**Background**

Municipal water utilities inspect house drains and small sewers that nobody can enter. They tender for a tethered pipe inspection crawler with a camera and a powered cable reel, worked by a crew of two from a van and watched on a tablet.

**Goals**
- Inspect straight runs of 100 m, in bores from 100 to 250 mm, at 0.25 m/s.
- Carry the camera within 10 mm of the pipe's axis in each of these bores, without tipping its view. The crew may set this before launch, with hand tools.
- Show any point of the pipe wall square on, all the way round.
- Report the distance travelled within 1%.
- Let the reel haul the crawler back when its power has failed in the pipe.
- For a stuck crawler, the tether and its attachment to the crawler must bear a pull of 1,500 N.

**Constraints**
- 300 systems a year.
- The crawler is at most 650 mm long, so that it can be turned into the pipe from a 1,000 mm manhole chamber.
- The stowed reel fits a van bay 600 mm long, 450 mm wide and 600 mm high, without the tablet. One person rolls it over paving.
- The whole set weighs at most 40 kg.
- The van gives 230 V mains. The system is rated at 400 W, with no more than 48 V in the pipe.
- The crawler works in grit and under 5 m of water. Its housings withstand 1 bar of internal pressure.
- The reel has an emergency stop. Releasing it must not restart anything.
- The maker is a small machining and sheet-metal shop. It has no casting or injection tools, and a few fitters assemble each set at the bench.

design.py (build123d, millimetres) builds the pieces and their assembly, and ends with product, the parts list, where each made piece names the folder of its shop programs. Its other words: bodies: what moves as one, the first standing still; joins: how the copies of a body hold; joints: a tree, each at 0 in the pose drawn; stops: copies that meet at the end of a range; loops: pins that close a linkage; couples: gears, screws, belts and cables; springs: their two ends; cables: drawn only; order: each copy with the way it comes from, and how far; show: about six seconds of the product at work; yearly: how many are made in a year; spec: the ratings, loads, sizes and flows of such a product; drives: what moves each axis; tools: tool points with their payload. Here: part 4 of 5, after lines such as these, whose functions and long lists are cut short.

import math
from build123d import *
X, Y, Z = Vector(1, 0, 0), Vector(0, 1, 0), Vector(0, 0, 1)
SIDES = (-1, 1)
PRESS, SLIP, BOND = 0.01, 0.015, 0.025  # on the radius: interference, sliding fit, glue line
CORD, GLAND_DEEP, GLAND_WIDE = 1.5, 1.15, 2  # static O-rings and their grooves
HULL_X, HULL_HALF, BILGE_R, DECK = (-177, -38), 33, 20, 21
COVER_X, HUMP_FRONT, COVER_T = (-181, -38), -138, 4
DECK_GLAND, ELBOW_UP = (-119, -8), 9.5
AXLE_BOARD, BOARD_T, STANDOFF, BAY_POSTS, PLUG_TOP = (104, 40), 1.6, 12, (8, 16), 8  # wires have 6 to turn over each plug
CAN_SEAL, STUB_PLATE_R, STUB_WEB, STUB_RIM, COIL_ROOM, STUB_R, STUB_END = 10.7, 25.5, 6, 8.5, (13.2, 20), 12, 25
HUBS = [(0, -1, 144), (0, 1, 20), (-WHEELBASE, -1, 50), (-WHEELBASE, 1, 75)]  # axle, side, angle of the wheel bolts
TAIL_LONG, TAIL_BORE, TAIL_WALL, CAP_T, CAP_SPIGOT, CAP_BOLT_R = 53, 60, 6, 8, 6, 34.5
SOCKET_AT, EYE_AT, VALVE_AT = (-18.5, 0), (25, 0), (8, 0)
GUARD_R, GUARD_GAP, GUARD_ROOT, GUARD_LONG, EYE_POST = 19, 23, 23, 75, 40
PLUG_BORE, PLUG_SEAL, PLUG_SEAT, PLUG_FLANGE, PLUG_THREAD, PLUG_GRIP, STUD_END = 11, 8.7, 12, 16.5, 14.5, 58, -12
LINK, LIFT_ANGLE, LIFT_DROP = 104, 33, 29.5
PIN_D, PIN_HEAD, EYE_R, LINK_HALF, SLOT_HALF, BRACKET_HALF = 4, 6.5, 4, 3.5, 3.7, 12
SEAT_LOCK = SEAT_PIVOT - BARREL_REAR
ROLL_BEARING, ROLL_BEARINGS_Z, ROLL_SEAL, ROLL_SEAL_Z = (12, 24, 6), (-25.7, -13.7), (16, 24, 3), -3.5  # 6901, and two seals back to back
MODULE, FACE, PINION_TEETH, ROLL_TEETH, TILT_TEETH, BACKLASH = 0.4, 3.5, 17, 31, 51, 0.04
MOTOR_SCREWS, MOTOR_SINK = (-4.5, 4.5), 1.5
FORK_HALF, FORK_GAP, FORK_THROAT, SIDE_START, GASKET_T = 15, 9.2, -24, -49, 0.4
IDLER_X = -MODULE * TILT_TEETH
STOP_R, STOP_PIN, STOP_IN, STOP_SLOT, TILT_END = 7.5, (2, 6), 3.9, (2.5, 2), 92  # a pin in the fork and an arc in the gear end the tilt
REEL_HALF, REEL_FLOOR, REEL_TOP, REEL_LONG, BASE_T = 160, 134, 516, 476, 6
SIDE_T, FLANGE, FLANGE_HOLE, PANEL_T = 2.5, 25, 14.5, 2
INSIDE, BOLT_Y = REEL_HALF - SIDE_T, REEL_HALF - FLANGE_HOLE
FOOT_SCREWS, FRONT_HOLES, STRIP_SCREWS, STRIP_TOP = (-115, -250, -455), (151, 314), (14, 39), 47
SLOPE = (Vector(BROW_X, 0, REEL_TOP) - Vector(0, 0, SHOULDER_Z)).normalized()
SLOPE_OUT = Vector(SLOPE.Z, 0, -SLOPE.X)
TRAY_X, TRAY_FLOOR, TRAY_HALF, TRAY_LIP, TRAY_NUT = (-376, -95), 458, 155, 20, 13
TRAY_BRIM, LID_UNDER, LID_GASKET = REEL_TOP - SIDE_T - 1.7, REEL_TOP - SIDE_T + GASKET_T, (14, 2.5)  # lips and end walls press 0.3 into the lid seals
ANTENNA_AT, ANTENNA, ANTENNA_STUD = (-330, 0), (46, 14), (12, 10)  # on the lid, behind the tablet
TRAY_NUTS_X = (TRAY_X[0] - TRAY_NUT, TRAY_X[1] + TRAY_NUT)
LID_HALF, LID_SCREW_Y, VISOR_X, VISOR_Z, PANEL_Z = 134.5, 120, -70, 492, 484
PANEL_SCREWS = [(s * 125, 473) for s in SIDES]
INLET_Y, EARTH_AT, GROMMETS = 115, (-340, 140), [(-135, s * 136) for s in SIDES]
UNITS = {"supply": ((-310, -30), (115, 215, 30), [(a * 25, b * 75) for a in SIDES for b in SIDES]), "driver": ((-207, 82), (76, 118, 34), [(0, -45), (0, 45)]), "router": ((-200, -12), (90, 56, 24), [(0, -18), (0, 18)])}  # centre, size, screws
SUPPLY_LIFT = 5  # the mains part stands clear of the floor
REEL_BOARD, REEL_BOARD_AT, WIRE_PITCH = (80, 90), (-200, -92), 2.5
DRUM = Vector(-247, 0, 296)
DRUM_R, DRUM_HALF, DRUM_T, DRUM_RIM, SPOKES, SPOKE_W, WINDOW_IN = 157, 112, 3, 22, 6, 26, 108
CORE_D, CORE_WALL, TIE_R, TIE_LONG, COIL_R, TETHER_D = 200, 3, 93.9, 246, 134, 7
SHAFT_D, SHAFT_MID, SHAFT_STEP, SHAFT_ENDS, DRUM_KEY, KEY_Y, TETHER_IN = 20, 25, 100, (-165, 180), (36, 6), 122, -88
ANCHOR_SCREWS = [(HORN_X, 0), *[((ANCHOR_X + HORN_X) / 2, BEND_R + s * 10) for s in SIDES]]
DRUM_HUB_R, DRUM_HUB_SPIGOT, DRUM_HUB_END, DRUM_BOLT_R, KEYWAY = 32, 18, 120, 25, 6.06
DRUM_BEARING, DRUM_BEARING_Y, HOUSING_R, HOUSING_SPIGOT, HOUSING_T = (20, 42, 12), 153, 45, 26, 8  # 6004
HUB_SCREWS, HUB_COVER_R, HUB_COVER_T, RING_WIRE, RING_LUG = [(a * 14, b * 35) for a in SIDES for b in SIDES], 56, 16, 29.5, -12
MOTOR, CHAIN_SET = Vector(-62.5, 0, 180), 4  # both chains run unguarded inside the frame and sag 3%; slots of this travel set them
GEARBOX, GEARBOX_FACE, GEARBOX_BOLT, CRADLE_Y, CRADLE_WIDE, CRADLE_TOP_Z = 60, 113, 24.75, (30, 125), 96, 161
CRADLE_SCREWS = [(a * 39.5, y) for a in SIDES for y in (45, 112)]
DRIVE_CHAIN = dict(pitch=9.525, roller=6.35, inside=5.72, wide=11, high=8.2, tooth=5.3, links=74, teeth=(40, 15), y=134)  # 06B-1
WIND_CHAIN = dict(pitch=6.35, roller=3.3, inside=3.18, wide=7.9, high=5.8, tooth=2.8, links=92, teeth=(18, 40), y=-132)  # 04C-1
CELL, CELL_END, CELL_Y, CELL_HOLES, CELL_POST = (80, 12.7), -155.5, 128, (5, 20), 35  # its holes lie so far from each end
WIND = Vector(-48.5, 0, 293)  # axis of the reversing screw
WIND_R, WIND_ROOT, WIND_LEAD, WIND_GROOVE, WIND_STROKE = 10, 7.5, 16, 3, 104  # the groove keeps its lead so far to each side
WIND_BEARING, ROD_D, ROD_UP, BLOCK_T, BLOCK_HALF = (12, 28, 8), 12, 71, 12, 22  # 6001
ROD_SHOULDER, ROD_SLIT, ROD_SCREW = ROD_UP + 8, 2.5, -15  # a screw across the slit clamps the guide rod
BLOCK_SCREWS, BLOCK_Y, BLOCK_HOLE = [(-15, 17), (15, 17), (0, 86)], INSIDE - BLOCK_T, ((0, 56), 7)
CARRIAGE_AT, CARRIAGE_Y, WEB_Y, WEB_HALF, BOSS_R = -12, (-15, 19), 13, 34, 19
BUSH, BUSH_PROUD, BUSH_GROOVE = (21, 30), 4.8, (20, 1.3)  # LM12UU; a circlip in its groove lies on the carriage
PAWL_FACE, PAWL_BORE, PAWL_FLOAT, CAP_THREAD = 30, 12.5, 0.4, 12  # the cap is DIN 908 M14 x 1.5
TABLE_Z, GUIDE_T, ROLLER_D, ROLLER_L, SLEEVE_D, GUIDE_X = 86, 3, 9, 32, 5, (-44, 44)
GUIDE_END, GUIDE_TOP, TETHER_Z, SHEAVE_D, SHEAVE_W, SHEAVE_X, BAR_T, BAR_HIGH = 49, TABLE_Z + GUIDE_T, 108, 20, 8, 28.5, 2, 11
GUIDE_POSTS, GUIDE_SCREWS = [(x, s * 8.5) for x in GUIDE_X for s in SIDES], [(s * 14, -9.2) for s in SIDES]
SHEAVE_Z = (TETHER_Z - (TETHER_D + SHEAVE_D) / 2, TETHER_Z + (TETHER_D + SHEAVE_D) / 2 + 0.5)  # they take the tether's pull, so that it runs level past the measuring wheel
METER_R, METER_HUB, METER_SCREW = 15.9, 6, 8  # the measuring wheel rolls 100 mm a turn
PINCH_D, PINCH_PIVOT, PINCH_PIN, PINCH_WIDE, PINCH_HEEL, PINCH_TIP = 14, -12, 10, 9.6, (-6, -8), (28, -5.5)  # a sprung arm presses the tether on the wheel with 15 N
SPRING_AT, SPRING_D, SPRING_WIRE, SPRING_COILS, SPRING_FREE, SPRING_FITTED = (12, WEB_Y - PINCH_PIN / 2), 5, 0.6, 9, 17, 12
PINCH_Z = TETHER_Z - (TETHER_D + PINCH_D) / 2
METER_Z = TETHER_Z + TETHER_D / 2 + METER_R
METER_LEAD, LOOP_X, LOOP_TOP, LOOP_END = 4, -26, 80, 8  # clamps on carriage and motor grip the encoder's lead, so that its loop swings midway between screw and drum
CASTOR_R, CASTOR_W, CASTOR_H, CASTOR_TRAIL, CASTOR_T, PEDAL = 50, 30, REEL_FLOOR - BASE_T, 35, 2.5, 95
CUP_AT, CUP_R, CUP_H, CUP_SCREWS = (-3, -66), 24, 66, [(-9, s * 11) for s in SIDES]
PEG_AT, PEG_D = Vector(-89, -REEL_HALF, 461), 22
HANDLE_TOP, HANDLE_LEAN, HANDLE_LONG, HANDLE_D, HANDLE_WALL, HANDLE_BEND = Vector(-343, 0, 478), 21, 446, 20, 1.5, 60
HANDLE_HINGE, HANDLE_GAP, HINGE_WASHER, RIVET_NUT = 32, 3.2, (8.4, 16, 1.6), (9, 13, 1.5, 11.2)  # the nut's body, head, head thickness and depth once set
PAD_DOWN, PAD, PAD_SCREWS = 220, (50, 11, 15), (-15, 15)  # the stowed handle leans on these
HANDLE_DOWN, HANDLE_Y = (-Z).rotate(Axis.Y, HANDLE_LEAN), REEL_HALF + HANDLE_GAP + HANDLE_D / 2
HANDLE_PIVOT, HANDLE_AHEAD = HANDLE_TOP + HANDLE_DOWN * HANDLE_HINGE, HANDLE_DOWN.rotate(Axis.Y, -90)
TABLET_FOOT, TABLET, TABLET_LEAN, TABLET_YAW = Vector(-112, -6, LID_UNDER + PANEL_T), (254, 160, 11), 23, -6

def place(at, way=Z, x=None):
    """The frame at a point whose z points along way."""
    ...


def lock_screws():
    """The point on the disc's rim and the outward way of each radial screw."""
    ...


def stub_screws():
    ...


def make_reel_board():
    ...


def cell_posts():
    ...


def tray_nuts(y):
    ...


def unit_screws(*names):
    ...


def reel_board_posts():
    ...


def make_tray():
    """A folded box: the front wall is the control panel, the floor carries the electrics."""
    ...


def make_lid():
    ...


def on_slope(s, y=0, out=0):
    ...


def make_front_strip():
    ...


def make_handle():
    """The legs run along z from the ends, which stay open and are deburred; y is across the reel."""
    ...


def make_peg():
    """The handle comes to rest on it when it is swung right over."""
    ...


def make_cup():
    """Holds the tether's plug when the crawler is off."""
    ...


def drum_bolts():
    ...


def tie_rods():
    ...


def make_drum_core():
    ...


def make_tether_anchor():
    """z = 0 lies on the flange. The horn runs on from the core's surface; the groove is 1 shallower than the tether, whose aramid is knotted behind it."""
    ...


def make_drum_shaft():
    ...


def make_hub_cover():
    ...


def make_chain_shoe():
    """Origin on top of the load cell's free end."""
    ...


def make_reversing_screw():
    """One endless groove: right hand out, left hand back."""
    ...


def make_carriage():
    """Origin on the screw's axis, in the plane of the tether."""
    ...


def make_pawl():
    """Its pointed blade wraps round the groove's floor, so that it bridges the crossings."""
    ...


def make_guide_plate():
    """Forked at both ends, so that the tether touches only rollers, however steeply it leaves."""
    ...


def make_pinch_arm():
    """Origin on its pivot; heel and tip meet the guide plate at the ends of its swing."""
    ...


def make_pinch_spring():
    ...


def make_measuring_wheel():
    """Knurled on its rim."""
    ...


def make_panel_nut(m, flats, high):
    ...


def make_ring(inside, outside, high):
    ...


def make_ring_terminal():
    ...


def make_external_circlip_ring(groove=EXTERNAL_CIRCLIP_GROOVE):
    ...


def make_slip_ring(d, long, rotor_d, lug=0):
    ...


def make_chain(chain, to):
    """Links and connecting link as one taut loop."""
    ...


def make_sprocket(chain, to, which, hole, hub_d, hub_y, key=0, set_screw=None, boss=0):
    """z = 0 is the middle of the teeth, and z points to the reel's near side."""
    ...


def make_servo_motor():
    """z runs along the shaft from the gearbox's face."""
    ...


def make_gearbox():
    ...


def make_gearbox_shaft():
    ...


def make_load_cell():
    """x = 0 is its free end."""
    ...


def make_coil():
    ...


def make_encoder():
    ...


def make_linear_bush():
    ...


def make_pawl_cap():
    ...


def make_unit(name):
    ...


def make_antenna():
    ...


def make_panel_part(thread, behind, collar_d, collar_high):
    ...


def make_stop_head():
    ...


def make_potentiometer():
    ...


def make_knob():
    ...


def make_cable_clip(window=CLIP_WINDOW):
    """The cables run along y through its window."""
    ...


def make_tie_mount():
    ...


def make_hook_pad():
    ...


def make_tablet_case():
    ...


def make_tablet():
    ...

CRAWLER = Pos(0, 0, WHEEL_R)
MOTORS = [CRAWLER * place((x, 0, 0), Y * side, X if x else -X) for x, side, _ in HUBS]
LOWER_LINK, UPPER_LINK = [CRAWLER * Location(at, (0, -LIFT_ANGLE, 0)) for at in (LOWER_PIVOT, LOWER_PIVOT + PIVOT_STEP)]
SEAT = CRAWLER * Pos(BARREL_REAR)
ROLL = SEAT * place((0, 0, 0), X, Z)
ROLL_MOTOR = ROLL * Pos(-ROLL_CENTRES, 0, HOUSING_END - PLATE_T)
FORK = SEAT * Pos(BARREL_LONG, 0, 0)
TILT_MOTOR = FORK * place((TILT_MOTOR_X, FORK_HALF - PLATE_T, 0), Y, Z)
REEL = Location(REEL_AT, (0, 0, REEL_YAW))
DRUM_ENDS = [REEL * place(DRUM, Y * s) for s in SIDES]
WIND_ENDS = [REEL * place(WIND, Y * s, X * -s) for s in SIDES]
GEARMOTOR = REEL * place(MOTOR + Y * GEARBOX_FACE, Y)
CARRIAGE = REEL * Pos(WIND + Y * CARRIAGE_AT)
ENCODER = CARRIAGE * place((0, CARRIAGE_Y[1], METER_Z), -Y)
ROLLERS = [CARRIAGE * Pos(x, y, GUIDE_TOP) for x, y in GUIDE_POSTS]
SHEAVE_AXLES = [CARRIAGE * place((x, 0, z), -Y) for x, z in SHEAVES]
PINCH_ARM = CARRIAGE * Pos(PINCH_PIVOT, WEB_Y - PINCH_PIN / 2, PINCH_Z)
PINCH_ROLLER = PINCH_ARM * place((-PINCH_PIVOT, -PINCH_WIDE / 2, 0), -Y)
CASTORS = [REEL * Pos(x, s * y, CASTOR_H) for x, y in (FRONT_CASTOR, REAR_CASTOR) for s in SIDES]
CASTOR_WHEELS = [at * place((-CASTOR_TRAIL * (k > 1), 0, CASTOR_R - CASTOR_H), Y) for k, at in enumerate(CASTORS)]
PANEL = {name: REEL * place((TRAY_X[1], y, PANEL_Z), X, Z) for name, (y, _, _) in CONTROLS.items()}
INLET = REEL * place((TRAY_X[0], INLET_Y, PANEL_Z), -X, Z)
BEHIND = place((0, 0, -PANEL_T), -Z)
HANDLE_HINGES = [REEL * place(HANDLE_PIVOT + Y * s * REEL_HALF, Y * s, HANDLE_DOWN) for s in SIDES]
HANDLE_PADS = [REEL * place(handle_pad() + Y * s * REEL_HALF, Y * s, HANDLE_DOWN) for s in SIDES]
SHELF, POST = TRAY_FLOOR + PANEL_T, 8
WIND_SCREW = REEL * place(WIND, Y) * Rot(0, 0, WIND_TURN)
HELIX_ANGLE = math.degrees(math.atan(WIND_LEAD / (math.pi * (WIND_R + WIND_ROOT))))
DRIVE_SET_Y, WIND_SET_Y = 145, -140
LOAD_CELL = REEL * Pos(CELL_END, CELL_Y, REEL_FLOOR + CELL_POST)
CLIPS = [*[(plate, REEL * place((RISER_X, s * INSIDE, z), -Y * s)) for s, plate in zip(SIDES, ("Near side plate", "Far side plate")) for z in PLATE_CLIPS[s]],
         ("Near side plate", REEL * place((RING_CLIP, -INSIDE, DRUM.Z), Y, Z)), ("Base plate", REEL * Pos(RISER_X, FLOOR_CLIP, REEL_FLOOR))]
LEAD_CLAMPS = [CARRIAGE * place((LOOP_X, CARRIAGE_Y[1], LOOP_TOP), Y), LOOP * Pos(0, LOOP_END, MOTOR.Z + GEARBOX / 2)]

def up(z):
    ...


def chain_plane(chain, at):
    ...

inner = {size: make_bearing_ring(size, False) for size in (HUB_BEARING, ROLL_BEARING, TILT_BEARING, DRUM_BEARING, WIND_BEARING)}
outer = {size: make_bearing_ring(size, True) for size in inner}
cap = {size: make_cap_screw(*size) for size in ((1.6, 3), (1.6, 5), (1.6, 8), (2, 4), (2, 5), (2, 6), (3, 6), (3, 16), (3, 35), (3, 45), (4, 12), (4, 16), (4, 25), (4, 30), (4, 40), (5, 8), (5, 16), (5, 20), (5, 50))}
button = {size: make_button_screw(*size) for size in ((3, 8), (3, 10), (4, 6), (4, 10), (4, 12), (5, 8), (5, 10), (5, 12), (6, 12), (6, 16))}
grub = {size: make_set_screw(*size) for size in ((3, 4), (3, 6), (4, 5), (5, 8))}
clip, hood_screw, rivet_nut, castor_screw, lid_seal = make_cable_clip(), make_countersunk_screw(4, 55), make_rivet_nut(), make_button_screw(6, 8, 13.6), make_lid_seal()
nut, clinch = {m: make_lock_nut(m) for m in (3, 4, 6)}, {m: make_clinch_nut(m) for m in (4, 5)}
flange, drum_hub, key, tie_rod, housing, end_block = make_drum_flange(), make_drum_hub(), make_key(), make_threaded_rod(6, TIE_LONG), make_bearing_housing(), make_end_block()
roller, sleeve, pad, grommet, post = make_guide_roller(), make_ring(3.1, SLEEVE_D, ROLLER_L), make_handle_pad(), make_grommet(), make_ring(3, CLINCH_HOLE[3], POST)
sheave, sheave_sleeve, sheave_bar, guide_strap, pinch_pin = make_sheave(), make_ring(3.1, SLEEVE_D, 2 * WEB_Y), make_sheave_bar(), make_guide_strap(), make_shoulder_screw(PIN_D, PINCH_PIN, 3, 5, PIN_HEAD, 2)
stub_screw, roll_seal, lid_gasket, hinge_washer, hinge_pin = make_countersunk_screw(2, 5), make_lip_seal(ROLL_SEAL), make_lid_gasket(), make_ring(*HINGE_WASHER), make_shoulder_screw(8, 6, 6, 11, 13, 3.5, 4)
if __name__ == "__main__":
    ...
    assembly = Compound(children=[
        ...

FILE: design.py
        *[REEL * Pos(MOTOR.X + x, y, CRADLE_TOP_Z - 16.5) * cap[5, 16] for x, y in CRADLE_SCREWS],  # Cradle screw
        GEARMOTOR * make_servo_motor(),  # Drum motor-1
        GEARMOTOR * make_gearbox(),  # Drum gearbox-1
        GEARMOTOR * make_gearbox_shaft(),  # Gearbox shaft-1
        *[GEARMOTOR * Pos(s * GEARBOX_BOLT, GEARBOX_BOLT, CRADLE_Y[1] - GEARBOX_FACE) * cap[5, 20] for s in SIDES],  # Gearbox screw
        chain_plane(DRIVE_CHAIN, MOTOR) * make_sprocket(DRIVE_CHAIN, MOTOR, 1, 14, 32, (130, 150), 5, DRIVE_SET_Y),  # Motor sprocket-1
        chain_plane(DRIVE_CHAIN, DRUM) * make_sprocket(DRIVE_CHAIN, MOTOR, 0, SHAFT_D, 28, (DRUM_HUB_END, DRUM_BEARING_Y), DRUM_KEY[1], boss=50),  # Drum sprocket-1
        chain_plane(DRIVE_CHAIN, DRUM) * make_chain(DRIVE_CHAIN, MOTOR),  # Drive chain-1
        *[REEL * Pos(x, y, REEL_FLOOR) * make_ring(5.3, 12, CELL_POST) for x, y in cell_posts()],  # Cell post
        LOAD_CELL * make_load_cell(),  # Load cell-1
        *[REEL * place((x, y, CASTOR_H), -Z) * cap[5, 50] for x, y in cell_posts()],  # Cell screw
        LOAD_CELL * up(CELL[1]) * make_chain_shoe(),  # Chain shoe-1
        *[LOAD_CELL * place((-x, 0, 0), -Z) * cap[4, 25] for x in CELL_HOLES],  # Shoe screw
        chain_plane(WIND_CHAIN, DRUM) * make_sprocket(WIND_CHAIN, WIND, 0, SHAFT_D, 28, (-DRUM_HUB_END, -DRUM_BEARING_Y), DRUM_KEY[1]),  # Take-off sprocket-1
        chain_plane(WIND_CHAIN, WIND) * make_sprocket(WIND_CHAIN, WIND, 1, 2 * WIND_R, 36, (WIND_CHAIN["y"] + WIND_CHAIN["tooth"] / 2, 1 - BLOCK_Y), 0, WIND_SET_Y),  # Wind sprocket-1
        chain_plane(WIND_CHAIN, DRUM) * make_chain(WIND_CHAIN, WIND),  # Wind chain-1
        *[REEL * Pos(at + Vector(0, y, r + 8)) * grub[5, 8] for at, y, r in ((MOTOR, DRIVE_SET_Y, 7), (WIND, WIND_SET_Y, WIND_R))],  # Sprocket screw
        DRUM_ENDS[1] * make_drum_shaft(),  # Drum shaft-1
        DRUM_ENDS[1] * make_drum_core(),  # Drum core-1
        DRUM_ENDS[0] * up(DRUM_HALF) * make_tether_anchor(),  # Tether anchor-1
        *[DRUM_ENDS[0] * Pos(x, y, DRUM_HALF + DRUM_T) * button[5, 12] for x, y in ANCHOR_SCREWS],  # Anchor screw
        DRUM_ENDS[1] * make_coil(),  # Wound tether-1
        *[at * place((SHAFT_D / 2 - 3.5, 0, KEY_Y), X, Z) * key for at in DRUM_ENDS],  # Drum key
        *[at * drum_hub for at in DRUM_ENDS],  # Drum hub
        *[at * up(DRUM_HALF) * flange for at in DRUM_ENDS],  # Drum flange
        *[at * Pos(x, y, DRUM_HALF + DRUM_T) * button[5, 12] for at in DRUM_ENDS for x, y in drum_bolts()],  # Flange screw
        *[DRUM_ENDS[1] * Pos(x, y, TIE_LONG / 2) * tie_rod for x, y in tie_rods()],  # Tie rod
        *[at * Pos(x, y, DRUM_HALF + DRUM_T) * nut[6] for at in DRUM_ENDS for x, y in tie_rods()],  # Tie nut
        *[at * up(INSIDE) * housing for at in DRUM_ENDS],  # Bearing housing
        DRUM_ENDS[0] * Pos(RING_WIRE, 0, INSIDE - HOUSING_T) * make_ring(3.4, 5 - 2 * BOND, HOUSING_T + SIDE_T),  # Housing bush-1
        *[at * up(DRUM_BEARING_Y) * outer[DRUM_BEARING] for at in DRUM_ENDS],  # Drum bearing outer
        *[at * up(DRUM_BEARING_Y) * inner[DRUM_BEARING] for at in DRUM_ENDS],  # Drum bearing inner
        *[DRUM_ENDS[1] * Pos(x, y, REEL_HALF) * button[5, 10] for x, y in HUB_SCREWS],  # Housing screw
        DRUM_ENDS[0] * up(REEL_HALF) * make_hub_cover(),  # Hub cover-1
        *[DRUM_ENDS[0] * Pos(x, y, REEL_HALF + HUB_COVER_T - 5) * cap[5, 20] for x, y in HUB_SCREWS],  # Hub cover screw
        DRUM_ENDS[0] * place((0, 0, REEL_HALF + HUB_COVER_T - 10.5), -Z) * make_slip_ring(16, 8.5, 10 - 2 * BOND, RING_LUG),  # Drum slip ring-1
        DRUM_ENDS[0] * place((0, 0, REEL_HALF + HUB_COVER_T - 4.5), -Z) * make_ring(0, 10 - 2 * BOND, 20),  # Drum slip ring rotor-1
        *[at * up(BLOCK_Y) * end_block for at in WIND_ENDS],  # End block
        *[at * Pos(x, y, REEL_HALF) * button[5, 12] for at in WIND_ENDS for x, y in BLOCK_SCREWS],  # Block screw
        *[at * up(BLOCK_Y) * outer[WIND_BEARING] for at in WIND_ENDS],  # Wind bearing outer
        *[at * up(BLOCK_Y) * inner[WIND_BEARING] for at in WIND_ENDS],  # Wind bearing inner
        WIND_SCREW * make_reversing_screw(),  # Reversing screw-1
        WIND_ENDS[0] * Pos(0, ROD_UP, 0.1 - INSIDE) * make_ring(0, ROD_D, 2 * INSIDE - 0.2),  # Guide rod-1
        *[at * place((ROD_SCREW, ROD_SHOULDER, BLOCK_Y + BLOCK_T / 2), Y) * cap[4, 16] for at in WIND_ENDS],  # Rod screw
        CARRIAGE * make_carriage(),  # Carriage-1
        CARRIAGE * place((0, CARRIAGE_Y[0] - BUSH_PROUD, ROD_UP), Y) * make_linear_bush(),  # Linear bush-1
        CARRIAGE * place((0, CARRIAGE_Y[0], ROD_UP), -Y) * make_external_circlip_ring(BUSH_GROOVE[0]),  # Bush circlip-1
        CARRIAGE * place((0, 0, 0), X, Z) * Rot(0, 0, HELIX_ANGLE) * make_pawl(),  # Pawl-1
        CARRIAGE * place((PAWL_FACE, 0, 0), X) * make_pawl_cap(),  # Pawl cap-1
        CARRIAGE * up(TABLE_Z) * make_guide_plate(),  # Guide plate-1
        *[CARRIAGE * Pos(x, y, GUIDE_TOP) * button[3, 8] for x, y in GUIDE_SCREWS],  # Guide screw
        *[at * sleeve for at in ROLLERS],  # Roller sleeve
        *[at * up(0.2) * roller for at in ROLLERS],  # Guide roller
        *[CARRIAGE * place((x, 0, GUIDE_TOP + ROLLER_L), Z, Y) * guide_strap for x in GUIDE_X],  # Guide strap
        *[at * up(ROLLER_L + GUIDE_T) * cap[3, 45] for at in ROLLERS],  # Post screw
        *[at * place((0, 0, -GUIDE_T), -Z) * nut[3] for at in ROLLERS],  # Post nut
        *[at * sheave for at in SHEAVE_AXLES],  # Sheave
        *[at * up(-WEB_Y) * sheave_sleeve for at in SHEAVE_AXLES],  # Sheave sleeve
        *[CARRIAGE * place((0, -WEB_Y, z), -Y) * sheave_bar for z in SHEAVE_Z],  # Sheave bar
        *[at * up(WEB_Y + BAR_T) * cap[3, 35] for at in SHEAVE_AXLES],  # Sheave screw
        PINCH_ARM * make_pinch_arm(),  # Pinch arm-1
        PINCH_ROLLER * up(0.2) * make_ring(PIN_D + 0.02, PINCH_D, PINCH_WIDE),  # Pinch roller-1
        CARRIAGE * Pos(*SPRING_AT, TABLE_Z) * make_pinch_spring(),  # Pinch spring-1
        *[at * pinch_pin for at in (PINCH_ARM * place((0, -PINCH_PIN / 2, 0), -Y), PINCH_ROLLER * up(PINCH_PIN))],  # Pinch pin
        ENCODER * make_encoder(),  # Encoder-1
        ENCODER * up(-4) * make_ring(0, 4, CARRIAGE_Y[1] + 8),  # Encoder shaft-1
        CARRIAGE * place((0, 0, METER_Z), Y) * make_measuring_wheel(),  # Measuring wheel-1
        CARRIAGE * place((METER_HUB, METER_SCREW, METER_Z), X) * grub[3, 4],  # Meter screw-1
        REEL * make_tray(),  # Tray-1
        *[REEL * place((x, y, TRAY_BRIM - PANEL_T), -Z) * clinch[4] for x, y in tray_nuts(BOLT_Y) + tray_nuts(LID_SCREW_Y)],  # Tray nut
        *[REEL * Pos(x, y, REEL_TOP) * button[4, 10] for x, y in tray_nuts(BOLT_Y)],  # Tray screw
        *[REEL * Pos(x, y, TRAY_FLOOR) * grommet for x, y in GROMMETS],  # Grommet
        *[REEL * Pos(x, y, SHELF) * make_ring(4.3, 10, SUPPLY_LIFT) for x, y in unit_screws("supply")],  # Supply spacer
        REEL * Pos(*UNITS["supply"][0], SHELF + SUPPLY_LIFT) * make_unit("supply"),  # Power supply-1
        *[REEL * place((x, y, TRAY_FLOOR), -Z) * button[4, 12] for x, y in unit_screws("supply")],  # Supply screw
        REEL * Pos(*UNITS["driver"][0], SHELF) * make_unit("driver"),  # Servo driver-1
        REEL * Pos(*UNITS["router"][0], SHELF) * make_unit("router"),  # Router-1
        *[REEL * place((x, y, TRAY_FLOOR), -Z) * button[4, 6] for x, y in unit_screws("driver", "router")],  # Unit screw
        *[REEL * Pos(x, y, TRAY_FLOOR) * post for x, y in reel_board_posts()],  # Board post
        REEL * Pos(*REEL_BOARD_AT, TRAY_FLOOR + POST) * make_reel_board(),  # Reel board-1
        *[REEL * Pos(x, y, TRAY_FLOOR + POST + BOARD_T) * cap[3, 6] for x, y in reel_board_posts()],  # Reel board screw
        PANEL["stop"] * make_panel_part(22, 45, 29.5, 11),  # Stop button-1
        PANEL["stop"] * make_stop_head(),  # Stop button head-1
        PANEL["stop"] * BEHIND * make_panel_nut(22, 26, 5),  # Stop button nut-1
        PANEL["button"] * make_panel_part(19, 32, 22, 14),  # Power button-1
        PANEL["button"] * BEHIND * make_panel_nut(19, 22, 3),  # Power button nut-1
        PANEL["knob"] * make_potentiometer(),  # Potentiometer-1
        PANEL["knob"] * make_panel_nut(7, 10, 2),  # Potentiometer nut-1
        PANEL["knob"] * make_knob(),  # Speed knob-1
        *[REEL * place((TRAY_X[1], y, z), X, Z) * cap[5, 8] for y, z in PANEL_SCREWS],  # Panel screw
        *[REEL * place((TRAY_X[1], y, z), X, Z) * BEHIND * make_tie_mount() for y, z in PANEL_SCREWS],  # Tie mount
        INLET * make_panel_part(19, 18, 24, 12),  # Mains inlet-1
        INLET * BEHIND * make_panel_nut(19, 22, 3),  # Mains inlet nut-1
        REEL * Pos(*EARTH_AT, TRAY_FLOOR) * make_ring(0, 4, 10),  # Earth stud-1
        REEL * place((*EARTH_AT, SHELF), Z, -Y) * make_ring_terminal(),  # Earth terminal-1
        REEL * Pos(*EARTH_AT, SHELF + 0.75) * nut[4],  # Earth nut-1
        *[REEL * place((sum(TRAY_X) / 2, s * (REEL_HALF - FLANGE), REEL_TOP - SIDE_T), Z, X * s) * lid_seal for s in SIDES],  # Lid seal
        *[REEL * Pos(x, 0, (TRAY_BRIM + LID_UNDER - LID_GASKET[1]) / 2) * lid_gasket for x in TRAY_NUTS_X],  # Lid gasket
        REEL * make_lid(),  # Lid-1
        REEL * Pos(*ANTENNA_AT, LID_UNDER + PANEL_T) * make_antenna(),  # Antenna-1
        REEL * place((*ANTENNA_AT, LID_UNDER), -Z) * make_panel_nut(ANTENNA_STUD[0], 17, 4),  # Antenna nut-1
        *[REEL * Pos(x, y, LID_UNDER + PANEL_T) * button[4, 10] for x, y in tray_nuts(LID_SCREW_Y)],  # Lid screw
        REEL * make_front_strip(),  # Front strip-1
        *[REEL * place(on_slope(at, s * BOLT_Y, -SIDE_T), -SLOPE_OUT) * clinch[5] for s in SIDES for at in STRIP_SCREWS],  # Strip nut
        *[REEL * place(on_slope(at, s * BOLT_Y, PANEL_T), SLOPE_OUT, SLOPE) * button[5, 8] for s in SIDES for at in STRIP_SCREWS],  # Strip screw
        REEL * place(HANDLE_TOP, HANDLE_DOWN, Y.cross(HANDLE_DOWN)) * make_handle(),  # Handle-1
        *[at * pad for at in HANDLE_PADS],  # Handle pad
        *[at * place((x, 0, -SIDE_T), -Z) * button[4, 12] for at in HANDLE_PADS for x in PAD_SCREWS],  # Pad screw
        *[at * place((0, 0, HANDLE_GAP), -Z) * rivet_nut for at in HANDLE_HINGES],  # Handle nut
        *[at * up(z) * hinge_washer for at in HANDLE_HINGES for z in (0, -SIDE_T - HINGE_WASHER[2])],  # Handle washer
        *[at * place((0, 0, HANDLE_GAP - RIVET_NUT[2] - 6), -Z) * hinge_pin for at in HANDLE_HINGES],  # Handle pin
        REEL * place(PEG_AT, -Y) * make_peg(),  # Peg-1
        REEL * place(PEG_AT + Y * SIDE_T, Y) * button[6, 16],  # Peg screw-1
        REEL * place(PEG_AT + Y * 2 * REEL_HALF, Y) * button[6, 12],  # Blanking screw-1
        REEL * place(PEG_AT + Y * (REEL_HALF + INSIDE), -Y) * nut[6],  # Blanking nut-1
        REEL * Pos(*CUP_AT, REEL_FLOOR) * make_cup(),  # Cup-1
        *[REEL * Pos(CUP_AT[0] + x, CUP_AT[1] + y, REEL_FLOOR + 5) * button[5, 10] for x, y in CUP_SCREWS],  # Cup screw
        REEL * place((0, BOLT_Y, 394), X, Z) * make_hook_pad(),  # Hook pad-1
        *[at * clip for _, at in CLIPS],  # Cable clip
        *[at * make_cable_clip((METER_LEAD, METER_LEAD)) for at in LEAD_CLAMPS],  # Lead clamp
        REEL * Location(TABLET_FOOT, (0, 0, TABLET_YAW)) * make_tablet_case(),  # Tablet case-1
        REEL * Location(TABLET_FOOT, (0, 0, TABLET_YAW)) * make_tablet(),  # Tablet-1
    ])


# ---- The product
def point(frame, *at):
    return [round(v, 3) for v in (frame * Pos(*(at or (0, 0, 0)))).position]


def way(frame, along=Z):
    return [round(v, 5) for v in (frame * Pos(along)).position - frame.position]


def copies(name, *numbers):
    """Copies 1 to n of a piece, or those from one number to another."""
    first, last = numbers if len(numbers) > 1 else (1, numbers[0])
    return [f"{name}-{k}" for k in range(first, last + 1)]


def one(*names, number=1):
    return [f"{name}-{number}" for name in names]


def pairs(a, b, count, how, per=1):
    return [[f"{a}-{k + 1}", f"{b}-{k // per + 1}", how] for k in range(count)]


def thread(d, pitch, start, end, male=True):
    return {"male": male, "d": d, "pitch": pitch, "from": list(start), "to": list(end)}


def along_z(d, pitch, z0, z1, male=True):
    return thread(d, pitch, (0, 0, z0), (0, 0, z1), male)


def made(name, material, finish, *threads):
    return {name: {"folder": name.lower().replace(" ", "_"), "material": material, "finish": finish, **({"threads": list(threads)} if threads else {})}}


def unit(name, sold_as, material, finish, grams, *threads, **more):
    return {name: {"bought": sold_as, "material": material, "finish": finish, "grams": grams, **({"threads": list(threads)} if threads else {}), **more}}


def hinge(name, on, frame, along=Z, **more):
    return {"name": name, "type": "hinge", "on": on, "moves": name, "at": point(frame), "axis": way(frame, along), **more}


def put(names, frame=Pos(), along=Z, travel=60):
    return {"put": names, "from": way(frame, along), "travel": travel}


def group(name, first, *steps):
    return {"group": name, "steps": [{"put": first}, *steps]}


def stretched(*names):
    return {"put": list(names), "in_place": "opened"}


def cable(d, finish, *legs):
    """Each leg is a body, its frame and points in that frame; the cable runs smoothly through them."""
    stops = [(body, Vector(point(frame, *p[:3])), Vector(way(frame, p[3])) if len(p) > 3 else None) for body, frame, *points in legs for p in points]
    near = lambda k: stops[min(max(k, 0), len(stops) - 1)][1]
    unit_way = lambda v: v.normalized() if v.length else v
    ways = [given or (unit_way(near(k + 1) - at) + unit_way(at - near(k - 1))).normalized() for k, (_, at, given) in enumerate(stops)]
    return {"d": d, "finish": finish, "through": [[body, list(at), [round(v, 3) for v in heading]] for (body, at, _), heading in zip(stops, ways)]}


ORANGE, GREY = "#f07818 rubber", "#94979b rubber"
AL, SHEET, STAINLESS, POM, BRASS, NBR = "aluminium 6061-T6", "aluminium 5052-H32", "stainless steel 303", "acetal (POM)", "brass C360", "rubber NBR"
BLACK, SILVER, RED, DARK, STEEL = "#17181a anodised", "anodised aluminium", "#b3261e paint", "#2a2b2d paint", "stainless steel"
SCREWS = {"ISO4762 M1.6x3": ["Gear motor screw"], "ISO4762 M1.6x5": ["Bezel screw"], "ISO4762 M1.6x8": ["Lamp screw"], "ISO4762 M2x4": ["Camera board screw"], "ISO4762 M2x5": ["Side screw"], "ISO4762 M2x6": ["Plate screw"], "ISO10642 M2x5": ["Stub screw"],
          "ISO4762 M3x6": ["Bay screw", "Reel board screw"], "ISO4762 M3x16": ["Clamp screw", "Modem screw"], "ISO4762 M3x35": ["Sheave screw"], "ISO4762 M3x45": ["Post screw"],
          "ISO4762 M4x12": ["Keel screw"], "ISO4762 M4x16": ["Cap screw", "Rod screw"], "ISO4762 M4x25": ["Shoe screw"], "ISO4762 M5x50": ["Cell screw"], "ISO4762 M4x30": ["Wheel screw"], "ISO4762 M4x40": ["Lift clamp screw"], "ISO10642 M4x55": ["Hood screw"],
          "ISO4762 M5x8": ["Panel screw"], "ISO4762 M5x16": ["Cradle screw"], "ISO4762 M5x20": ["Gearbox screw", "Hub cover screw"], "ISO7380 M3x8": ["Guide screw"], "ISO7380 M3x10": ["Cover screw"],
          "ISO7380 M4x6": ["Unit screw"], "ISO7380 M4x10": ["Tray screw", "Lid screw"], "ISO7380 M4x12": ["Pad screw", "Supply screw"], "ISO7380 M5x8": ["Strip screw"], "ISO7380 M5x10": ["Hub screw", "Housing screw", "Cup screw"],
          "ISO7380 M5x12": ["Foot screw", "Flange screw", "Anchor screw", "Block screw"], "ISO7380 M6x12": ["Blanking screw"], "ISO7380 M6x16": ["Peg screw"],
          "ISO4026 M3x4": ["Meter screw"], "ISO4026 M3x6": ["Collar screw"], "ISO4026 M5x8": ["Sprocket screw"], "ISO10511 M3": ["Post nut"], "ISO10511 M4": ["Lift clamp nut", "Earth nut"], "STUD M4x10": ["Earth stud"],
          "ISO7040 M6": ["Tie nut", "Blanking nut"], "CLINCH M4": ["Tray nut"], "CLINCH M5": ["Foot nut", "Strip nut"], "STANDOFF M3x8": ["Board post"], f"ROD M6x{TIE_LONG}": ["Tie rod"], "ISO2338 2x4": ["Drive pin", "Head pin"], "ISO2338 2x6": ["Stop pin"], "ISO2338 3x8": ["Idler pin"]}
O_RINGS = {"Can": "55x1.5", "Duct": "12x1.5", "Tail": "9x1.5", "Plug": "8.5x1.5", "Cap": "57x1.5", "Connector": "16x1.5", "Roll": "29x1.5", "Lens": "11x1"}
HUB_MOTOR, GEAR_MOTOR = "frameless outer-rotor brushless motor 48 x 14, 24 V, 14 ohm, 0.45 N m at 1 A, 3.3 V Hall sensors", "spur gear motor N20, 10 x 12 x 25, 12 V, 380:1, 30 rpm, 0.12 N m"
SERVO, FIXED, SWIVEL = "servo gear motor 60 mm, 48 V 200 W, planetary 25:1, multi-turn absolute encoder, 48 V spring brake 1.3 N m with hand release", "fixed castor, rubber 100 x 30, holes 80 x 60, 128 high, 70 kg", "swivel castor with long brake pedal, rubber 100 x 30, holes 80 x 60, 128 high, 70 kg"
STOP, BUTTON, POT, MAINS = "mushroom stop switch for a 22.3 hole, 2 NC, 48 V 6 A", "lit push button 19 mm, momentary, 48 V", "potentiometer 10k, M7 bush", "mains inlet, 3-pole circular, 250 V 10 A, IP67"
PLUG = "tether plug with shell key and 2 sunk sockets, potted, with a free coupling nut M16 x 1.5"
PUCK = "Wi-Fi puck antenna 2.4 and 5 GHz, IP67, with sealing pad, M12 stud and RP-SMA lead"
pieces = {name: {"bought": size, "material": "stainless steel 304", "finish": STEEL} for size, names in SCREWS.items() for name in names}
pieces |= {f"{name} O-ring": {"bought": f"ORING {size}", "material": NBR} for name, size in O_RINGS.items()}
pieces |= {f"{name} bearing {ring}": {"bought": f"BEARING {size}"} for name, size in (("Hub", 6800), ("Roll", 6901), ("Drum", 6004), ("Wind", 6001)) for ring in ("inner", "outer")}

for entry in [
    *[made(name, AL, BLACK) for name in ("Body", "Tail housing", "Camera clamp", "Wheel hub", "Drum hub", "Motor cradle", "End block")],
    *[made(name, AL, SILVER) for name in ("Motor can", "Stator stub", "Wheel core", "Lift bracket", "Camera seat", "Roll housing", "Side cover", "Lamp housing", "Head", "Lens bezel", "Bearing housing", "Measuring wheel")],
    *[made(name, "aluminium 7075-T6", BLACK) for name in ("Lower link", "Upper link")],
    made("Top cover", AL, BLACK, thread(12, 1.5, (*DECK_GLAND, DECK + COVER_T), (*DECK_GLAND, DECK), False)),
    made("Tail cap", AL, BLACK, thread(16, 1.5, (*SOCKET_AT, CAP_T - GLAND_DEEP), (*SOCKET_AT, -CAP_SPIGOT), False)),
    made("Tail connector", STAINLESS, STEEL, along_z(16, 1.5, -4, -12), along_z(16, 1.5, GUARD_ROOT, PLUG_THREAD, False)),
    made("Camera base", AL, SILVER), made("Motor plate", AL, SILVER), made("Fork", AL, SILVER), made("Carriage", AL, BLACK), made("Pinch arm", AL, BLACK), made("Sheave bar", SHEET, DARK), made("Pinch spring", "stainless steel 304", STEEL),
    *[made(name, STAINLESS, STEEL) for name in ("Output hub", "Roll spindle", "Trunnion", "Drum shaft", "Guide roller")],
    *[made(name, BRASS, "brass") for name in ("Pinion", "Roll gear", "Tilt gear", "Idler")],
    *[made(name, "rubber NR", "#2b2b2b rubber") for name in ("Small tyre", "Large tyre")],
    *[made(name, "FR4", "green") for name in ("Axle board", "Power board", "Camera board", "Reel board")],
    *[made(name, SHEET, RED) for name in ("Near side plate", "Far side plate")],
    *[made(name, SHEET, DARK) for name in ("Base plate", "Tray", "Lid", "Front strip", "Drum flange")],
    *[made(name, POM, "black plastic") for name in ("Hub cover", "Peg", "Cup", "Handle pad", "Sheave", "Chain shoe")], made("Board insulator", "PET", "white plastic"), made("Tether anchor", AL, "aluminium"),
    *[made(f"{name} gasket", NBR, "black rubber") for name in ("Side", "Lamp", "Lid")], made("Drum core", AL, "aluminium"), *[made(name, "stainless steel 304", STEEL) for name in ("Handle", "Guide plate", "Guide strap")],
    made("Reversing screw", "alloy steel 42CrMo4", "blackened steel"), made("Pawl", "phosphor bronze", "bronze"),
    unit("Hub stator", HUB_MOTOR, "electrical steel M270-35A", "copper", 105), unit("Hub rotor", HUB_MOTOR, "steel", "steel", 52),
    unit("Hub seal", "rotary shaft seal 12 x 19 x 3, NBR, 1 bar", NBR, "black rubber", 1), unit("Roll seal", "rotary shaft seal 16 x 24 x 3, NBR, 1 bar", NBR, "black rubber", 1.3), unit("Tilt seal", "X-ring 6.07 x 1.78, NBR", NBR, "black rubber", 0.1),
    unit("Hub spacer", "spacer sleeve 10.1 x 12 x 10", "steel", "steel", 2.7), unit("Roll spacer", "spacer sleeve 12.1 x 15 x 6", "steel", "steel", 2.9), unit("Roll shim", "shim ring DIN 988 9 x 15 x 0.5", "steel", "steel", 0.4),
    unit("Tilt magnet", "ring magnet 6 x 10 x 3, NdFeB, magnetised across", "steel", "nickel", 1.1),
    unit("Cover seal", "O-ring 106 x 1.5, NBR", NBR, "black rubber", 1), unit("Circlip", "shaft circlip DIN 471 10 x 1, groove 9.6 x 1.1", "spring steel", "blackened spring steel", 0.427, flexible=True),
    unit("Motor lock screw", "set screw ISO 4026 M4 x 5 with a sealing and locking patch, 15 bar", "stainless steel 304", STEEL, 0.3, along_z(4, 0.7, 0, -5)),  # these lie inboard of the cans' O-rings
    unit("Friction washer", "fibre washer 4.3 x 9 x 0.8", "phenolic laminate", "#5a3522 plastic", 0.06),
    *[unit(f"{name} bush", f"nylon bush {size}", "PA6", "white plastic", 0.1) for name, size in (("Stub", "8.6 x 10 x 3"), ("Housing", "3.4 x 5 x 10.5"))],
    unit("Pinch roller", "pressure roller 4 x 14 x 9.6, polyurethane on a bronze bush", "TPU", "black rubber", 2), unit("Lid seal", "self-adhesive EPDM sealing strip 28 x 2 with bead, cut and punched", "rubber EPDM", "black rubber", 21),
    unit("Pinch pin", "shoulder screw 4 x 10, M3, slotted", "stainless steel 304", STEEL, 1.7, along_z(3, 0.5, -PINCH_PIN, -PINCH_PIN - 5)), unit("Tie mount", "cable tie mount with M5 thread", "PA6", "black plastic", 2, along_z(5, 0.8, 0, 8, False)),
    unit("Handle pin", "low head shoulder screw 8 x 6, M6", "stainless steel 304", STEEL, 8, along_z(6, 1, -6, -17)), unit("Handle washer", "nylon washer DIN 125 M8", "PA6", "black plastic", 0.3),
    unit("Handle nut", "blind rivet nut M6, flat head, sheet 0.5-3", "stainless steel 304", STEEL, 4.3, along_z(6, 1, 6.5 - RIVET_NUT[3], -RIVET_NUT[3], False)),
    unit("Castor screw", "flanged button head screw ISO 7380-2 M6 x 8", "stainless steel 304", STEEL, 3.3, along_z(6, 1, 0, -8)), unit("Earth terminal", "insulated ring terminal M4 for 1.5 mm2", "copper, tinned", "tin", 0.6),
    unit("Wheel washer", "large washer ISO 7093 M5", "stainless steel 304", STEEL, 1.4),
    *[unit(f"{name} standoff", f"hexagon standoff M3 x {long}, male and female", "brass", "brass", long / 6, along_z(3, 0.5, 0, -6), along_z(3, 0.5, long, long - 7, False))
      for name, long in (("Floor", BAY_POSTS[0]), ("Bay", BAY_POSTS[1]), ("Tail", STANDOFF))],
    *[unit(name, "shoulder screw 4 x 16, M3, slotted", "stainless steel 304", STEEL, 2.6, along_z(3, 0.5, -16, -22)) for name in ("Foot pin", "Bracket pin")],
    unit("Deck gland", "swivelling elbow cable gland M12 x 1.5, IP68", "brass", "black", 18, along_z(12, 1.5, 0, -6.5)), unit("Camera gland", "cable gland M12 x 1.5, IP68", "brass", "nickel", 10, along_z(12, 1.5, 0, -5)),
    unit("Socket insert", "connector insert 8 mm with key, 2 pins, 60 V 8 A", "PA6", "black plastic", 2),
    unit("Tether plug", PLUG, "stainless steel 316", STEEL, 32), unit("Coupling nut", PLUG, "stainless steel 316", STEEL, 55, along_z(16, 1.5, GUARD_ROOT + 1.5, PLUG_FLANGE)),
    unit("Eye post", "hexagon standoff M5 x 40, male and female, stainless", "stainless steel 304", STEEL, 27, along_z(5, 0.8, 0, -8), along_z(5, 0.8, EYE_POST, EYE_POST - 9, False)),
    unit("Lowering eye", "eye bolt M5", "stainless steel 304", "black", 9, along_z(5, 0.8, 0, -8)), unit("Fill valve", "gas fill valve M5 with cap and seal", "brass", "nickel", 4, along_z(5, 0.8, 0, -6)),
    unit("Thermal pad", "thermal gap pad 22 x 9 x 1.5, soft silicone, insulating, 3 W/mK, self-adhesive", "silicone rubber", GREY, 0.9),
    unit("Modem", "power-line modem module with an Ethernet port, 12 V 2 W", "FR4", "green", 14), unit("Modem spacer", "spacer sleeve 3.2 x 6 x 7", "PA6", "white plastic", 0.2),
    unit("Video encoder", "video encoder module, analogue HD (AHD 1080p) in, H.264 over Ethernet out, 12 V 2 W", "FR4", "green", 8), unit("Cable tie", "cable tie 2.5 x 100", "PA6", "white plastic", 0.2, flexible=True),
    *[unit(f"Tilt bearing {ring}", "flanged ball bearing MF106, 6 x 10 x 3", "steel", "steel", 0.4) for ring in ("inner", "outer")],
    unit("Gear motor", GEAR_MOTOR, "steel", "steel", 10, *[thread(1.6, 0.35, (0, y, 0), (0, y, -2.6), False) for y in MOTOR_SCREWS]), unit("Gear motor shaft", GEAR_MOTOR, "steel", "steel", 0.5),
    *[unit(name, "capsule slip ring 6.5 mm with slotted drive collar, 8 ways, 1 A", "PA6", "black plastic", grams) for name, grams in (("Camera slip ring", 2), ("Camera slip ring rotor", 1))],
    *[unit(name, "shaft-end slip ring 16 mm with torque pin, 2 ways, 60 V 5 A", "PA6", "black plastic", grams) for name, grams in (("Drum slip ring", 4), ("Drum slip ring rotor", 3))],
    unit("Lamp", "twin LED module with reflectors, white, 3 V 330 mA", "aluminium", "chrome", 1), unit("Lamp window", "glass window 18 x 9 x 1", "glass", "clear", 0.4),
    unit("Lens window", "sapphire window 10 x 1.5", "glass", "clear", 0.5), unit("Camera module", "camera module 10 mm, 2.1 megapixels, with lens, analogue HD video out (AHD 1080p), 3.3 V 0.5 W", "aluminium", "black", 3),
    unit("Fixed castor", FIXED, "zinc steel", "zinc steel", 300), unit("Fixed castor rim", FIXED, "PP", "grey plastic", 70), unit("Fixed castor tyre", FIXED, "rubber", "black rubber", 140),
    unit("Swivel castor", SWIVEL, "zinc steel", "zinc steel", 190), unit("Swivel castor fork", SWIVEL, "zinc steel", "zinc steel", 260), unit("Swivel castor rim", SWIVEL, "PP", "grey plastic", 70), unit("Swivel castor tyre", SWIVEL, "rubber", "black rubber", 140),
    unit("Drum motor", SERVO, "aluminium", "black paint", 1450), unit("Gearbox shaft", SERVO, "steel", "steel", 70),
    unit("Drum gearbox", SERVO, "steel", "aluminium", 1050, *[thread(5, 0.8, (s * GEARBOX_BOLT, GEARBOX_BOLT, 0), (s * GEARBOX_BOLT, GEARBOX_BOLT, -8), False) for s in SIDES]),
    unit("Motor sprocket", "sprocket 06B-1, 15 teeth, bore 14, keyway 5", "steel C45", "blackened steel", 135, thread(5, 0.8, (0, 16, DRIVE_CHAIN["y"] - DRIVE_SET_Y), (0, 7, DRIVE_CHAIN["y"] - DRIVE_SET_Y), False)),
    unit("Wind sprocket", "sprocket 04C-1, 40 teeth, bore 20", "steel C45", "blackened steel", 175, thread(5, 0.8, (0, 18, WIND_CHAIN["y"] - WIND_SET_Y), (0, WIND_R, WIND_CHAIN["y"] - WIND_SET_Y), False)),
    unit("Drum sprocket", "sprocket 06B-1, 40 teeth, bore 20, keyway 6", "steel C45", "blackened steel", 610), unit("Take-off sprocket", "sprocket 04C-1, 18 teeth, bore 20, keyway 6", "steel C45", "blackened steel", 80),
    unit("Drive chain", "roller chain 06B-1, simplex, 74 pitches", "steel", "blackened steel", 290), unit("Wind chain", "roller chain 04C-1, simplex, 92 pitches", "steel", "steel", 85),
    unit("Load cell", "bending-beam load cell 80 x 12.7 x 12.7, 30 kg, 150% overload, IP65, 5 V", "aluminium", "aluminium", 30, *[thread(5, 0.8, (x - CELL[0], 0, 0), (x - CELL[0], 0, CELL[1]), False) for x in CELL_HOLES]),
    unit("Cell post", "spacer sleeve 5.3 x 12 x 35", "aluminium", "aluminium", 8.6),
    unit("Wound tether", "tether cable 7 mm, 2 x 1 mm2, aramid, 160 kgf, 120 m", "TPU", ORANGE, 5400), unit("Drum key", "parallel key DIN 6885 A 6 x 6 x 36", "steel C45", "steel", 10),
    unit("Guide rod", "ground shaft 12 h6 x 315, hard chromed", "hardened shaft steel", "chrome", 280), unit("Linear bush", "linear ball bush 12 x 21 x 30, standard, 410 N", "steel", "steel", 42),
    unit("Bush circlip", "shaft circlip 21 x 1, groove 20 x 1.3", "spring steel", "spring steel", 0.9, flexible=True),
    unit("Pawl cap", "screw plug DIN 908 M14 x 1.5", "steel", "zinc steel", 20, along_z(14, 1.5, 0, -CAP_THREAD)),
    *[unit(f"{name} sleeve", f"spacer sleeve 3.1 x 5 x {long}", "brass", "brass", long / 10) for name, long in (("Roller", ROLLER_L), ("Sheave", 2 * WEB_Y))],
    unit("Encoder", "rotary encoder 25 mm, 100 pulses, 5 V", "aluminium", "aluminium", 35, along_z(9, 0.75, CARRIAGE_Y[1] - WEB_Y, 0)), unit("Encoder shaft", "rotary encoder 25 mm, 100 pulses, 5 V", "steel", "steel", 3),
    *[unit(name, sold_as, "aluminium", "aluminium", grams, *[thread(4, 0.7, (x, y, 0), (x, y, 6), False) for x, y in UNITS[key][2]]) for name, key, sold_as, grams in (
        ("Power supply", "supply", "enclosed power supply 48 V 400 W, 8.3 A, fused", 760), ("Servo driver", "driver", "servo motor driver 48 V 10 A, with soft start, torque limit input, load output and travel limits", 280), ("Router", "router", "wireless router with power-line modem and antenna socket (RP-SMA), 48 V 5 W", 110))],
    unit("Antenna", PUCK, "ABS", "black plastic", 40, along_z(12, 1, 0, -ANTENNA_STUD[1])), unit("Antenna nut", PUCK, "brass", "nickel", 4, along_z(12, 1, 0, 4, False)),
    unit("Supply spacer", "spacer sleeve 4.3 x 10 x 5", "aluminium", "aluminium", 0.9), unit("Cable clip", "cable clip 14 x 6.5 on acrylic foam tape", "PA6", "black plastic", 1.2),
    unit("Lead clamp", "locking cable clamp for a 4 mm lead, on acrylic foam tape", "PA6", "black plastic", 0.6),
    unit("Stop button", STOP, "PA6", "yellow plastic", 40, along_z(22, 1.5, 0, -13)), unit("Stop button head", STOP, "PA6", "red plastic", 14), unit("Stop button nut", STOP, "PA6", "grey plastic", 4, along_z(22, 1.5, 0, 5, False)),
    unit("Power button", BUTTON, "stainless steel 304", STEEL, 22, along_z(19, 1, 0, -13)), unit("Power button nut", BUTTON, "brass", "nickel", 3, along_z(19, 1, 0, 3, False)),
    unit("Mains inlet", MAINS, "PA6", "black plastic", 18, along_z(19, 1, 0, -13)), unit("Mains inlet nut", MAINS, "PA6", "black plastic", 2, along_z(19, 1, 0, 3, False)),
    unit("Potentiometer", POT, "steel", "zinc steel", 9, along_z(7, 0.75, 6, 0)), unit("Potentiometer nut", POT, "steel", "zinc steel", 1, along_z(7, 0.75, 0, 2, False)),
    unit("Speed knob", "control knob 22 mm, push-on", "ABS", "black plastic", 6), unit("Grommet", "rubber grommet 12 x 16 x 2", "rubber", "black rubber", 2), unit("Hook pad", "hook-and-loop pad 18 x 38, self-adhesive", "PA6", "black", 1),
    unit("Tablet", "tablet 10.1 inch in a folding case", "glass", "#10141c glossy plastic", 480), unit("Tablet case", "tablet 10.1 inch in a folding case", "TPU", "#4a2a24 plastic", 260),
]:
    pieces |= entry

WHEEL_NAMES = ["front right wheel", "front left wheel", "rear right wheel", "rear left wheel"]
bodies = {
    "reel": one("Base plate"),
    "crawler": one("Body", "Top cover", "Cover seal", "Deck gland", "Tail housing", "Keel screw", "Tail cap", "Cap O-ring", "Tail connector", "Connector O-ring", "Socket insert", "Tether plug", "Coupling nut", "Plug O-ring", "Duct O-ring", "Tail O-ring", "Eye post", "Lowering eye", "Fill valve", "Thermal pad", "Power board", "Modem", "Video encoder")
    + [c for name, n in (("Cover screw", 8), ("Floor standoff", 4), ("Bay standoff", 4), ("Axle board", 2), ("Bay screw", 4), ("Motor can", 4), ("Can O-ring", 4), ("Hub seal", 8), ("Stator stub", 4), ("Hub stator", 4), ("Hub bearing outer", 8),
                         ("Motor lock screw", 8), ("Stub bush", 4), ("Stub screw", 16), ("Hood screw", 2), ("Cap screw", 4), ("Tail standoff", 4), ("Modem spacer", 2), ("Modem screw", 2), ("Foot pin", 2)) for c in copies(name, n)],
    **{name: one("Output hub", "Hub rotor", "Hub spacer", "Circlip", "Wheel hub", "Small tyre", "Wheel washer", "Hub screw", "Wheel core", "Large tyre", number=k) + copies("Hub bearing inner", 2 * k - 1, 2 * k) + copies("Wheel screw", 2 * k - 1, 2 * k)
       for k, name in enumerate(WHEEL_NAMES, 1)},
    "lift": one("Lower link", "Lift clamp screw", "Lift clamp nut") + copies("Cable tie", 2) + copies("Friction washer", 2),
    "upper link": one("Upper link"),
    "seat": one("Lift bracket", "Camera seat", "Camera clamp", "Camera base", "Camera gland", "Roll housing", "Roll O-ring", "Motor plate", "Gear motor", "Camera slip ring")
    + [c for name, n in (("Bracket pin", 2), ("Clamp screw", 2), ("Collar screw", 3), ("Roll bearing outer", 2), ("Roll seal", 2), ("Plate screw", 2), ("Gear motor screw", 2)) for c in copies(name, n)],
    "roll pinion": one("Gear motor shaft", "Pinion"),
    "roll": one("Fork", "Roll spindle", "Drive pin", "Board insulator", "Roll spacer", "Roll shim", "Roll gear", "Camera slip ring rotor", "Camera board", "Idler pin", "Stop pin") + one("Gear motor", "Fill valve", number=2) + copies("Gear motor screw", 3, 4) + copies("Side screw", 12) + copies("Lamp screw", 8)
    + [c for name in ("Roll bearing inner", "Side cover", "Side gasket", "Lamp gasket", "Lamp housing", "Lamp", "Lamp window", "Camera board screw", "Tilt bearing outer", "Tilt seal") for c in copies(name, 2)],
    "tilt": one("Head", "Head pin", "Tilt gear", "Tilt magnet", "Camera module", "Lens O-ring", "Lens window", "Lens bezel") + copies("Bezel screw", 4) + copies("Trunnion", 2) + copies("Tilt bearing inner", 2),
    "idler": one("Idler"),
    "tilt pinion": one("Gear motor shaft", "Pinion", number=2),
    "drum": one("Drum shaft", "Drum core", "Tether anchor", "Wound tether", "Drum sprocket", "Take-off sprocket", "Drum slip ring rotor")
    + [c for name, n in (("Drum key", 2), ("Drum hub", 2), ("Drum flange", 2), ("Flange screw", 8), ("Anchor screw", 3), ("Tie rod", 4), ("Tie nut", 8), ("Drum bearing inner", 2)) for c in copies(name, n)],
    "drum motor": one("Gearbox shaft", "Motor sprocket", "Sprocket screw"),
    "reversing screw": one("Reversing screw", "Wind sprocket") + ["Sprocket screw-2"] + copies("Wind bearing inner", 2),
    "level wind": one("Carriage", "Linear bush", "Bush circlip", "Pawl", "Pawl cap", "Guide plate", "Pinch pin", "Pinch spring", "Encoder", "Lead clamp")
    + [c for name, n in (("Guide screw", 2), ("Guide strap", 2), ("Sheave bar", 2), ("Roller sleeve", 4), ("Post screw", 4), ("Post nut", 4), ("Sheave sleeve", 4), ("Sheave screw", 4)) for c in copies(name, n)],
    "measuring wheel": one("Measuring wheel", "Meter screw", "Encoder shaft"),
    **{f"roller {k}": one("Guide roller", number=k) for k in range(1, 5)},
    **{f"sheave {k}": one("Sheave", number=k) for k in range(1, 5)},
    "pinch arm": ["Pinch arm-1", "Pinch pin-2"],
    "pinch roller": one("Pinch roller"),
    "handle": one("Handle") + copies("Handle nut", 2) + copies("Handle pin", 2),
    **{f"fixed castor {k}": one("Fixed castor rim", "Fixed castor tyre", number=k) for k in (1, 2)},
    **{f"swivel {k}": one("Swivel castor fork", number=k) for k in (1, 2)},
    **{f"swivel castor {k}": one("Swivel castor rim", "Swivel castor tyre", number=k) for k in (1, 2)},
}

# Screws in the wheels, lift, camera, sprockets and castors go in with thread locker, and the presses of the camera's wet faces with retaining compound.
# The trunnions' compound is put into the head's seats, so that none passes an X-ring; it also seals them.
joins = [
    *pairs("Hub seal", "Motor can", 8, "press", 2), *pairs("Hub stator", "Stator stub", 4, "glue"), *pairs("Hub rotor", "Output hub", 4, "glue"), *pairs("Circlip", "Output hub", 4, "snap"),
    *pairs("Hub bearing inner", "Output hub", 8, "press", 2), *pairs("Small tyre", "Wheel hub", 4, "overmould"), *pairs("Large tyre", "Wheel core", 4, "overmould"),
    *pairs("Stub bush", "Stator stub", 4, "glue"), ["Socket insert-1", "Tail connector-1", "glue"], ["Thermal pad-1", "Tail cap-1", "glue"], *pairs("Cable tie", "Lower link", 2, "tie", 2), ["Camera clamp-1", "Camera base-1", "clamp"],
    *pairs("Roll seal", "Roll housing", 2, "press", 2), *pairs("Roll bearing outer", "Roll housing", 2, "press", 2), ["Stop pin-1", "Fork-1", "glue"], ["Tilt magnet-1", "Trunnion-1", "glue"], *pairs("Pinion", "Gear motor shaft", 2, "glue"),
    ["Camera slip ring-1", "Motor plate-1", "glue"], ["Drive pin-1", "Roll spindle-1", "press"], ["Roll spindle-1", "Fork-1", "press"], ["Roll gear-1", "Roll spindle-1", "press"], ["Idler pin-1", "Fork-1", "press"],
    *pairs("Lamp", "Lamp housing", 2, "glue"), *pairs("Lamp window", "Lamp housing", 2, "glue"), *pairs("Tilt bearing inner", "Trunnion", 2, "press"),
    *pairs("Trunnion", "Head", 2, "glue", 2), ["Head pin-1", "Head-1", "glue"], ["Tilt gear-1", "Trunnion-2", "glue"], ["Camera module-1", "Head-1", "glue"], ["Lens window-1", "Lens bezel-1", "glue"],
    *[[c, plate, "press"] for k, plate in enumerate(one("Near side plate", "Far side plate")) for c in copies("Foot nut", 3 * k + 1, 3 * k + 3) + copies("Strip nut", 2 * k + 1, 2 * k + 2)],
    *pairs("Tray nut", "Tray", 8, "press", 8), *pairs("Board post", "Tray", 4, "press", 4), ["Speed knob-1", "Potentiometer-1", "press"], ["Hook pad-1", "Far side plate-1", "glue"], ["Tablet case-1", "Lid-1", "rests"],
    *pairs("Drum bearing inner", "Drum shaft", 2, "press", 2), *pairs("Wind bearing inner", "Reversing screw", 2, "press", 2),
    ["Drum slip ring rotor-1", "Drum shaft-1", "glue"], ["Linear bush-1", "Carriage-1", "glue"], ["Bush circlip-1", "Linear bush-1", "snap"], *[["Guide rod-1", end, "clamp"] for end in copies("End block", 2)],
    ["Housing bush-1", "Bearing housing-1", "glue"], *pairs("Handle nut", "Handle", 2, "crimp", 2), ["Earth stud-1", "Tray-1", "press"],
    ["Lid seal-1", "Near side plate-1", "glue"], ["Lid seal-2", "Far side plate-1", "glue"], *[[f"Cable clip-{k}", f"{plate}-1", "glue"] for k, (plate, _) in enumerate(CLIPS, 1)],
    ["Lead clamp-1", "Carriage-1", "glue"], ["Lead clamp-2", "Drum motor-1", "glue"],
]

WIND_END = WIND_STROKE + 0.4  # here the blade's tip meets the return's wall
PINCH_SWING = [round(math.copysign(math.degrees(math.asin((PINCH_Z - GUIDE_TOP) / math.hypot(x, z)) - math.asin(-z / math.hypot(x, z))), x), 2) for x, z in (PINCH_HEEL, PINCH_TIP)]
TO_PEG = Vector(PEG_AT.X, 0, PEG_AT.Z) - HANDLE_PIVOT
HANDLE_SWING = round(360 - HANDLE_DOWN.get_angle(TO_PEG) - math.degrees(math.asin((HANDLE_D + PEG_D) / 2 / TO_PEG.length)), 1)
joints = [
    {"name": "travel", "type": "slide", "on": "reel", "moves": "crawler", "at": point(CRAWLER), "axis": [1, 0, 0], "range": [0, 400], "loose": True},
    *[hinge(name, "crawler", at * up(STUB_END), Z * side) for name, at, (_, side, _) in zip(WHEEL_NAMES, MOTORS, HUBS)],
    hinge("lift", "crawler", LOWER_LINK, Y, range=[0, LIFT_DROP], holds_by=["Friction washer-1", "Lift bracket-1"]),  # the clamp screw at 1.8 N m holds 4 N m; the camera asks 0.65
    hinge("upper link", "crawler", UPPER_LINK, Y), hinge("seat", "lift", SEAT * Pos(SEAT_LOCK), Y),
    hinge("roll", "seat", ROLL * up(ROLL_BEARINGS_Z[1])), hinge("roll pinion", "seat", ROLL_MOTOR),
    hinge("tilt", "roll", FORK, Y, range=[-TILT_END, TILT_END]), hinge("idler", "roll", FORK * Pos(IDLER_X, FORK_HALF + FACE / 2, 0), Y), hinge("tilt pinion", "roll", TILT_MOTOR),
    hinge("drum", "reel", DRUM_ENDS[1]), hinge("drum motor", "reel", GEARMOTOR), hinge("reversing screw", "reel", WIND_ENDS[1]),
    {"name": "level wind", "type": "slide", "on": "reel", "moves": "level wind", "at": point(CARRIAGE, 0, 0, ROD_UP), "axis": way(REEL, Y), "range": [-WIND_END - CARRIAGE_AT, WIND_END - CARRIAGE_AT]},
    hinge("measuring wheel", "level wind", ENCODER), *[hinge(f"roller {k}", "level wind", at * up(ROLLER_L / 2)) for k, at in enumerate(ROLLERS, 1)],
    *[hinge(f"sheave {k}", "level wind", at) for k, at in enumerate(SHEAVE_AXLES, 1)],
    hinge("pinch arm", "level wind", PINCH_ARM, Y, range=PINCH_SWING, holds_by="load"), hinge("pinch roller", "pinch arm", PINCH_ROLLER * up(PINCH_PIN / 2)),  # the tether holds the arm down against its spring
    hinge("handle", "reel", HANDLE_HINGES[1], range=[0, HANDLE_SWING], holds_by="hand"),
    *[hinge(f"fixed castor {k}", "reel", CASTOR_WHEELS[k - 1]) for k in (1, 2)], *[hinge(f"swivel {k}", "reel", CASTORS[k + 1] * up(-12)) for k in (1, 2)],
    *[hinge(f"swivel castor {k}", f"swivel {k}", CASTOR_WHEELS[k + 1]) for k in (1, 2)],
]


def motor_steps(k):
    """Each bearing is pressed by its inner ring; its outer ring slides into the stub."""
    at, n, bearing = MOTORS[k - 1], lambda *names: one(*names, number=k), lambda j: one("Hub bearing inner", "Hub bearing outer", number=j)
    return [group(f"bell {k}", n("Output hub"), put(bearing(2 * k), at, -Z), put(n("Hub rotor"), at, -Z)),
            group(f"can {k}", n("Motor can"), *[put([seal], at) for seal in copies("Hub seal", 2 * k - 1, 2 * k)], stretched(*n("Can O-ring"))),
            group(f"motor {k}", n("Stator stub"), put(n("Stub bush"), at, -Z), put(n("Hub stator"), at), put([f"@bell {k}"], at), put(n("Hub spacer"), at, -Z), put(bearing(2 * k - 1), at, -Z), put(n("Circlip"), at, -Z),
                  put([f"@can {k}"], at), *[put([f"Stub screw-{4 * k - 3 + j}"], at, out) for j, out in enumerate(stub_screws())]),
            put([f"@motor {k}"], at), *[put([f"Motor lock screw-{j + 1}"], along=lock_screws()[j][1]) for j in (2 * k - 2, 2 * k - 1)]]


def wheel_steps(k):
    at, n = MOTORS[k - 1], lambda *names: one(*names, number=k)
    # The tyres are moulded onto hub and core, not pushed on
    return [group(f"small wheel {k}", n("Wheel hub"), put(n("Small tyre"), at)), put([f"@small wheel {k}"], at), put(n("Wheel washer"), at), put(n("Hub screw"), at),
            group(f"large wheel {k}", n("Wheel core"), put(n("Large tyre"), at, -Z)), put([f"@large wheel {k}"], at), put(copies("Wheel screw", 2 * k - 1, 2 * k), at)]


def clips_on(name):
    return [f"Cable clip-{k}" for k, (plate, _) in enumerate(CLIPS, 1) if plate == name]
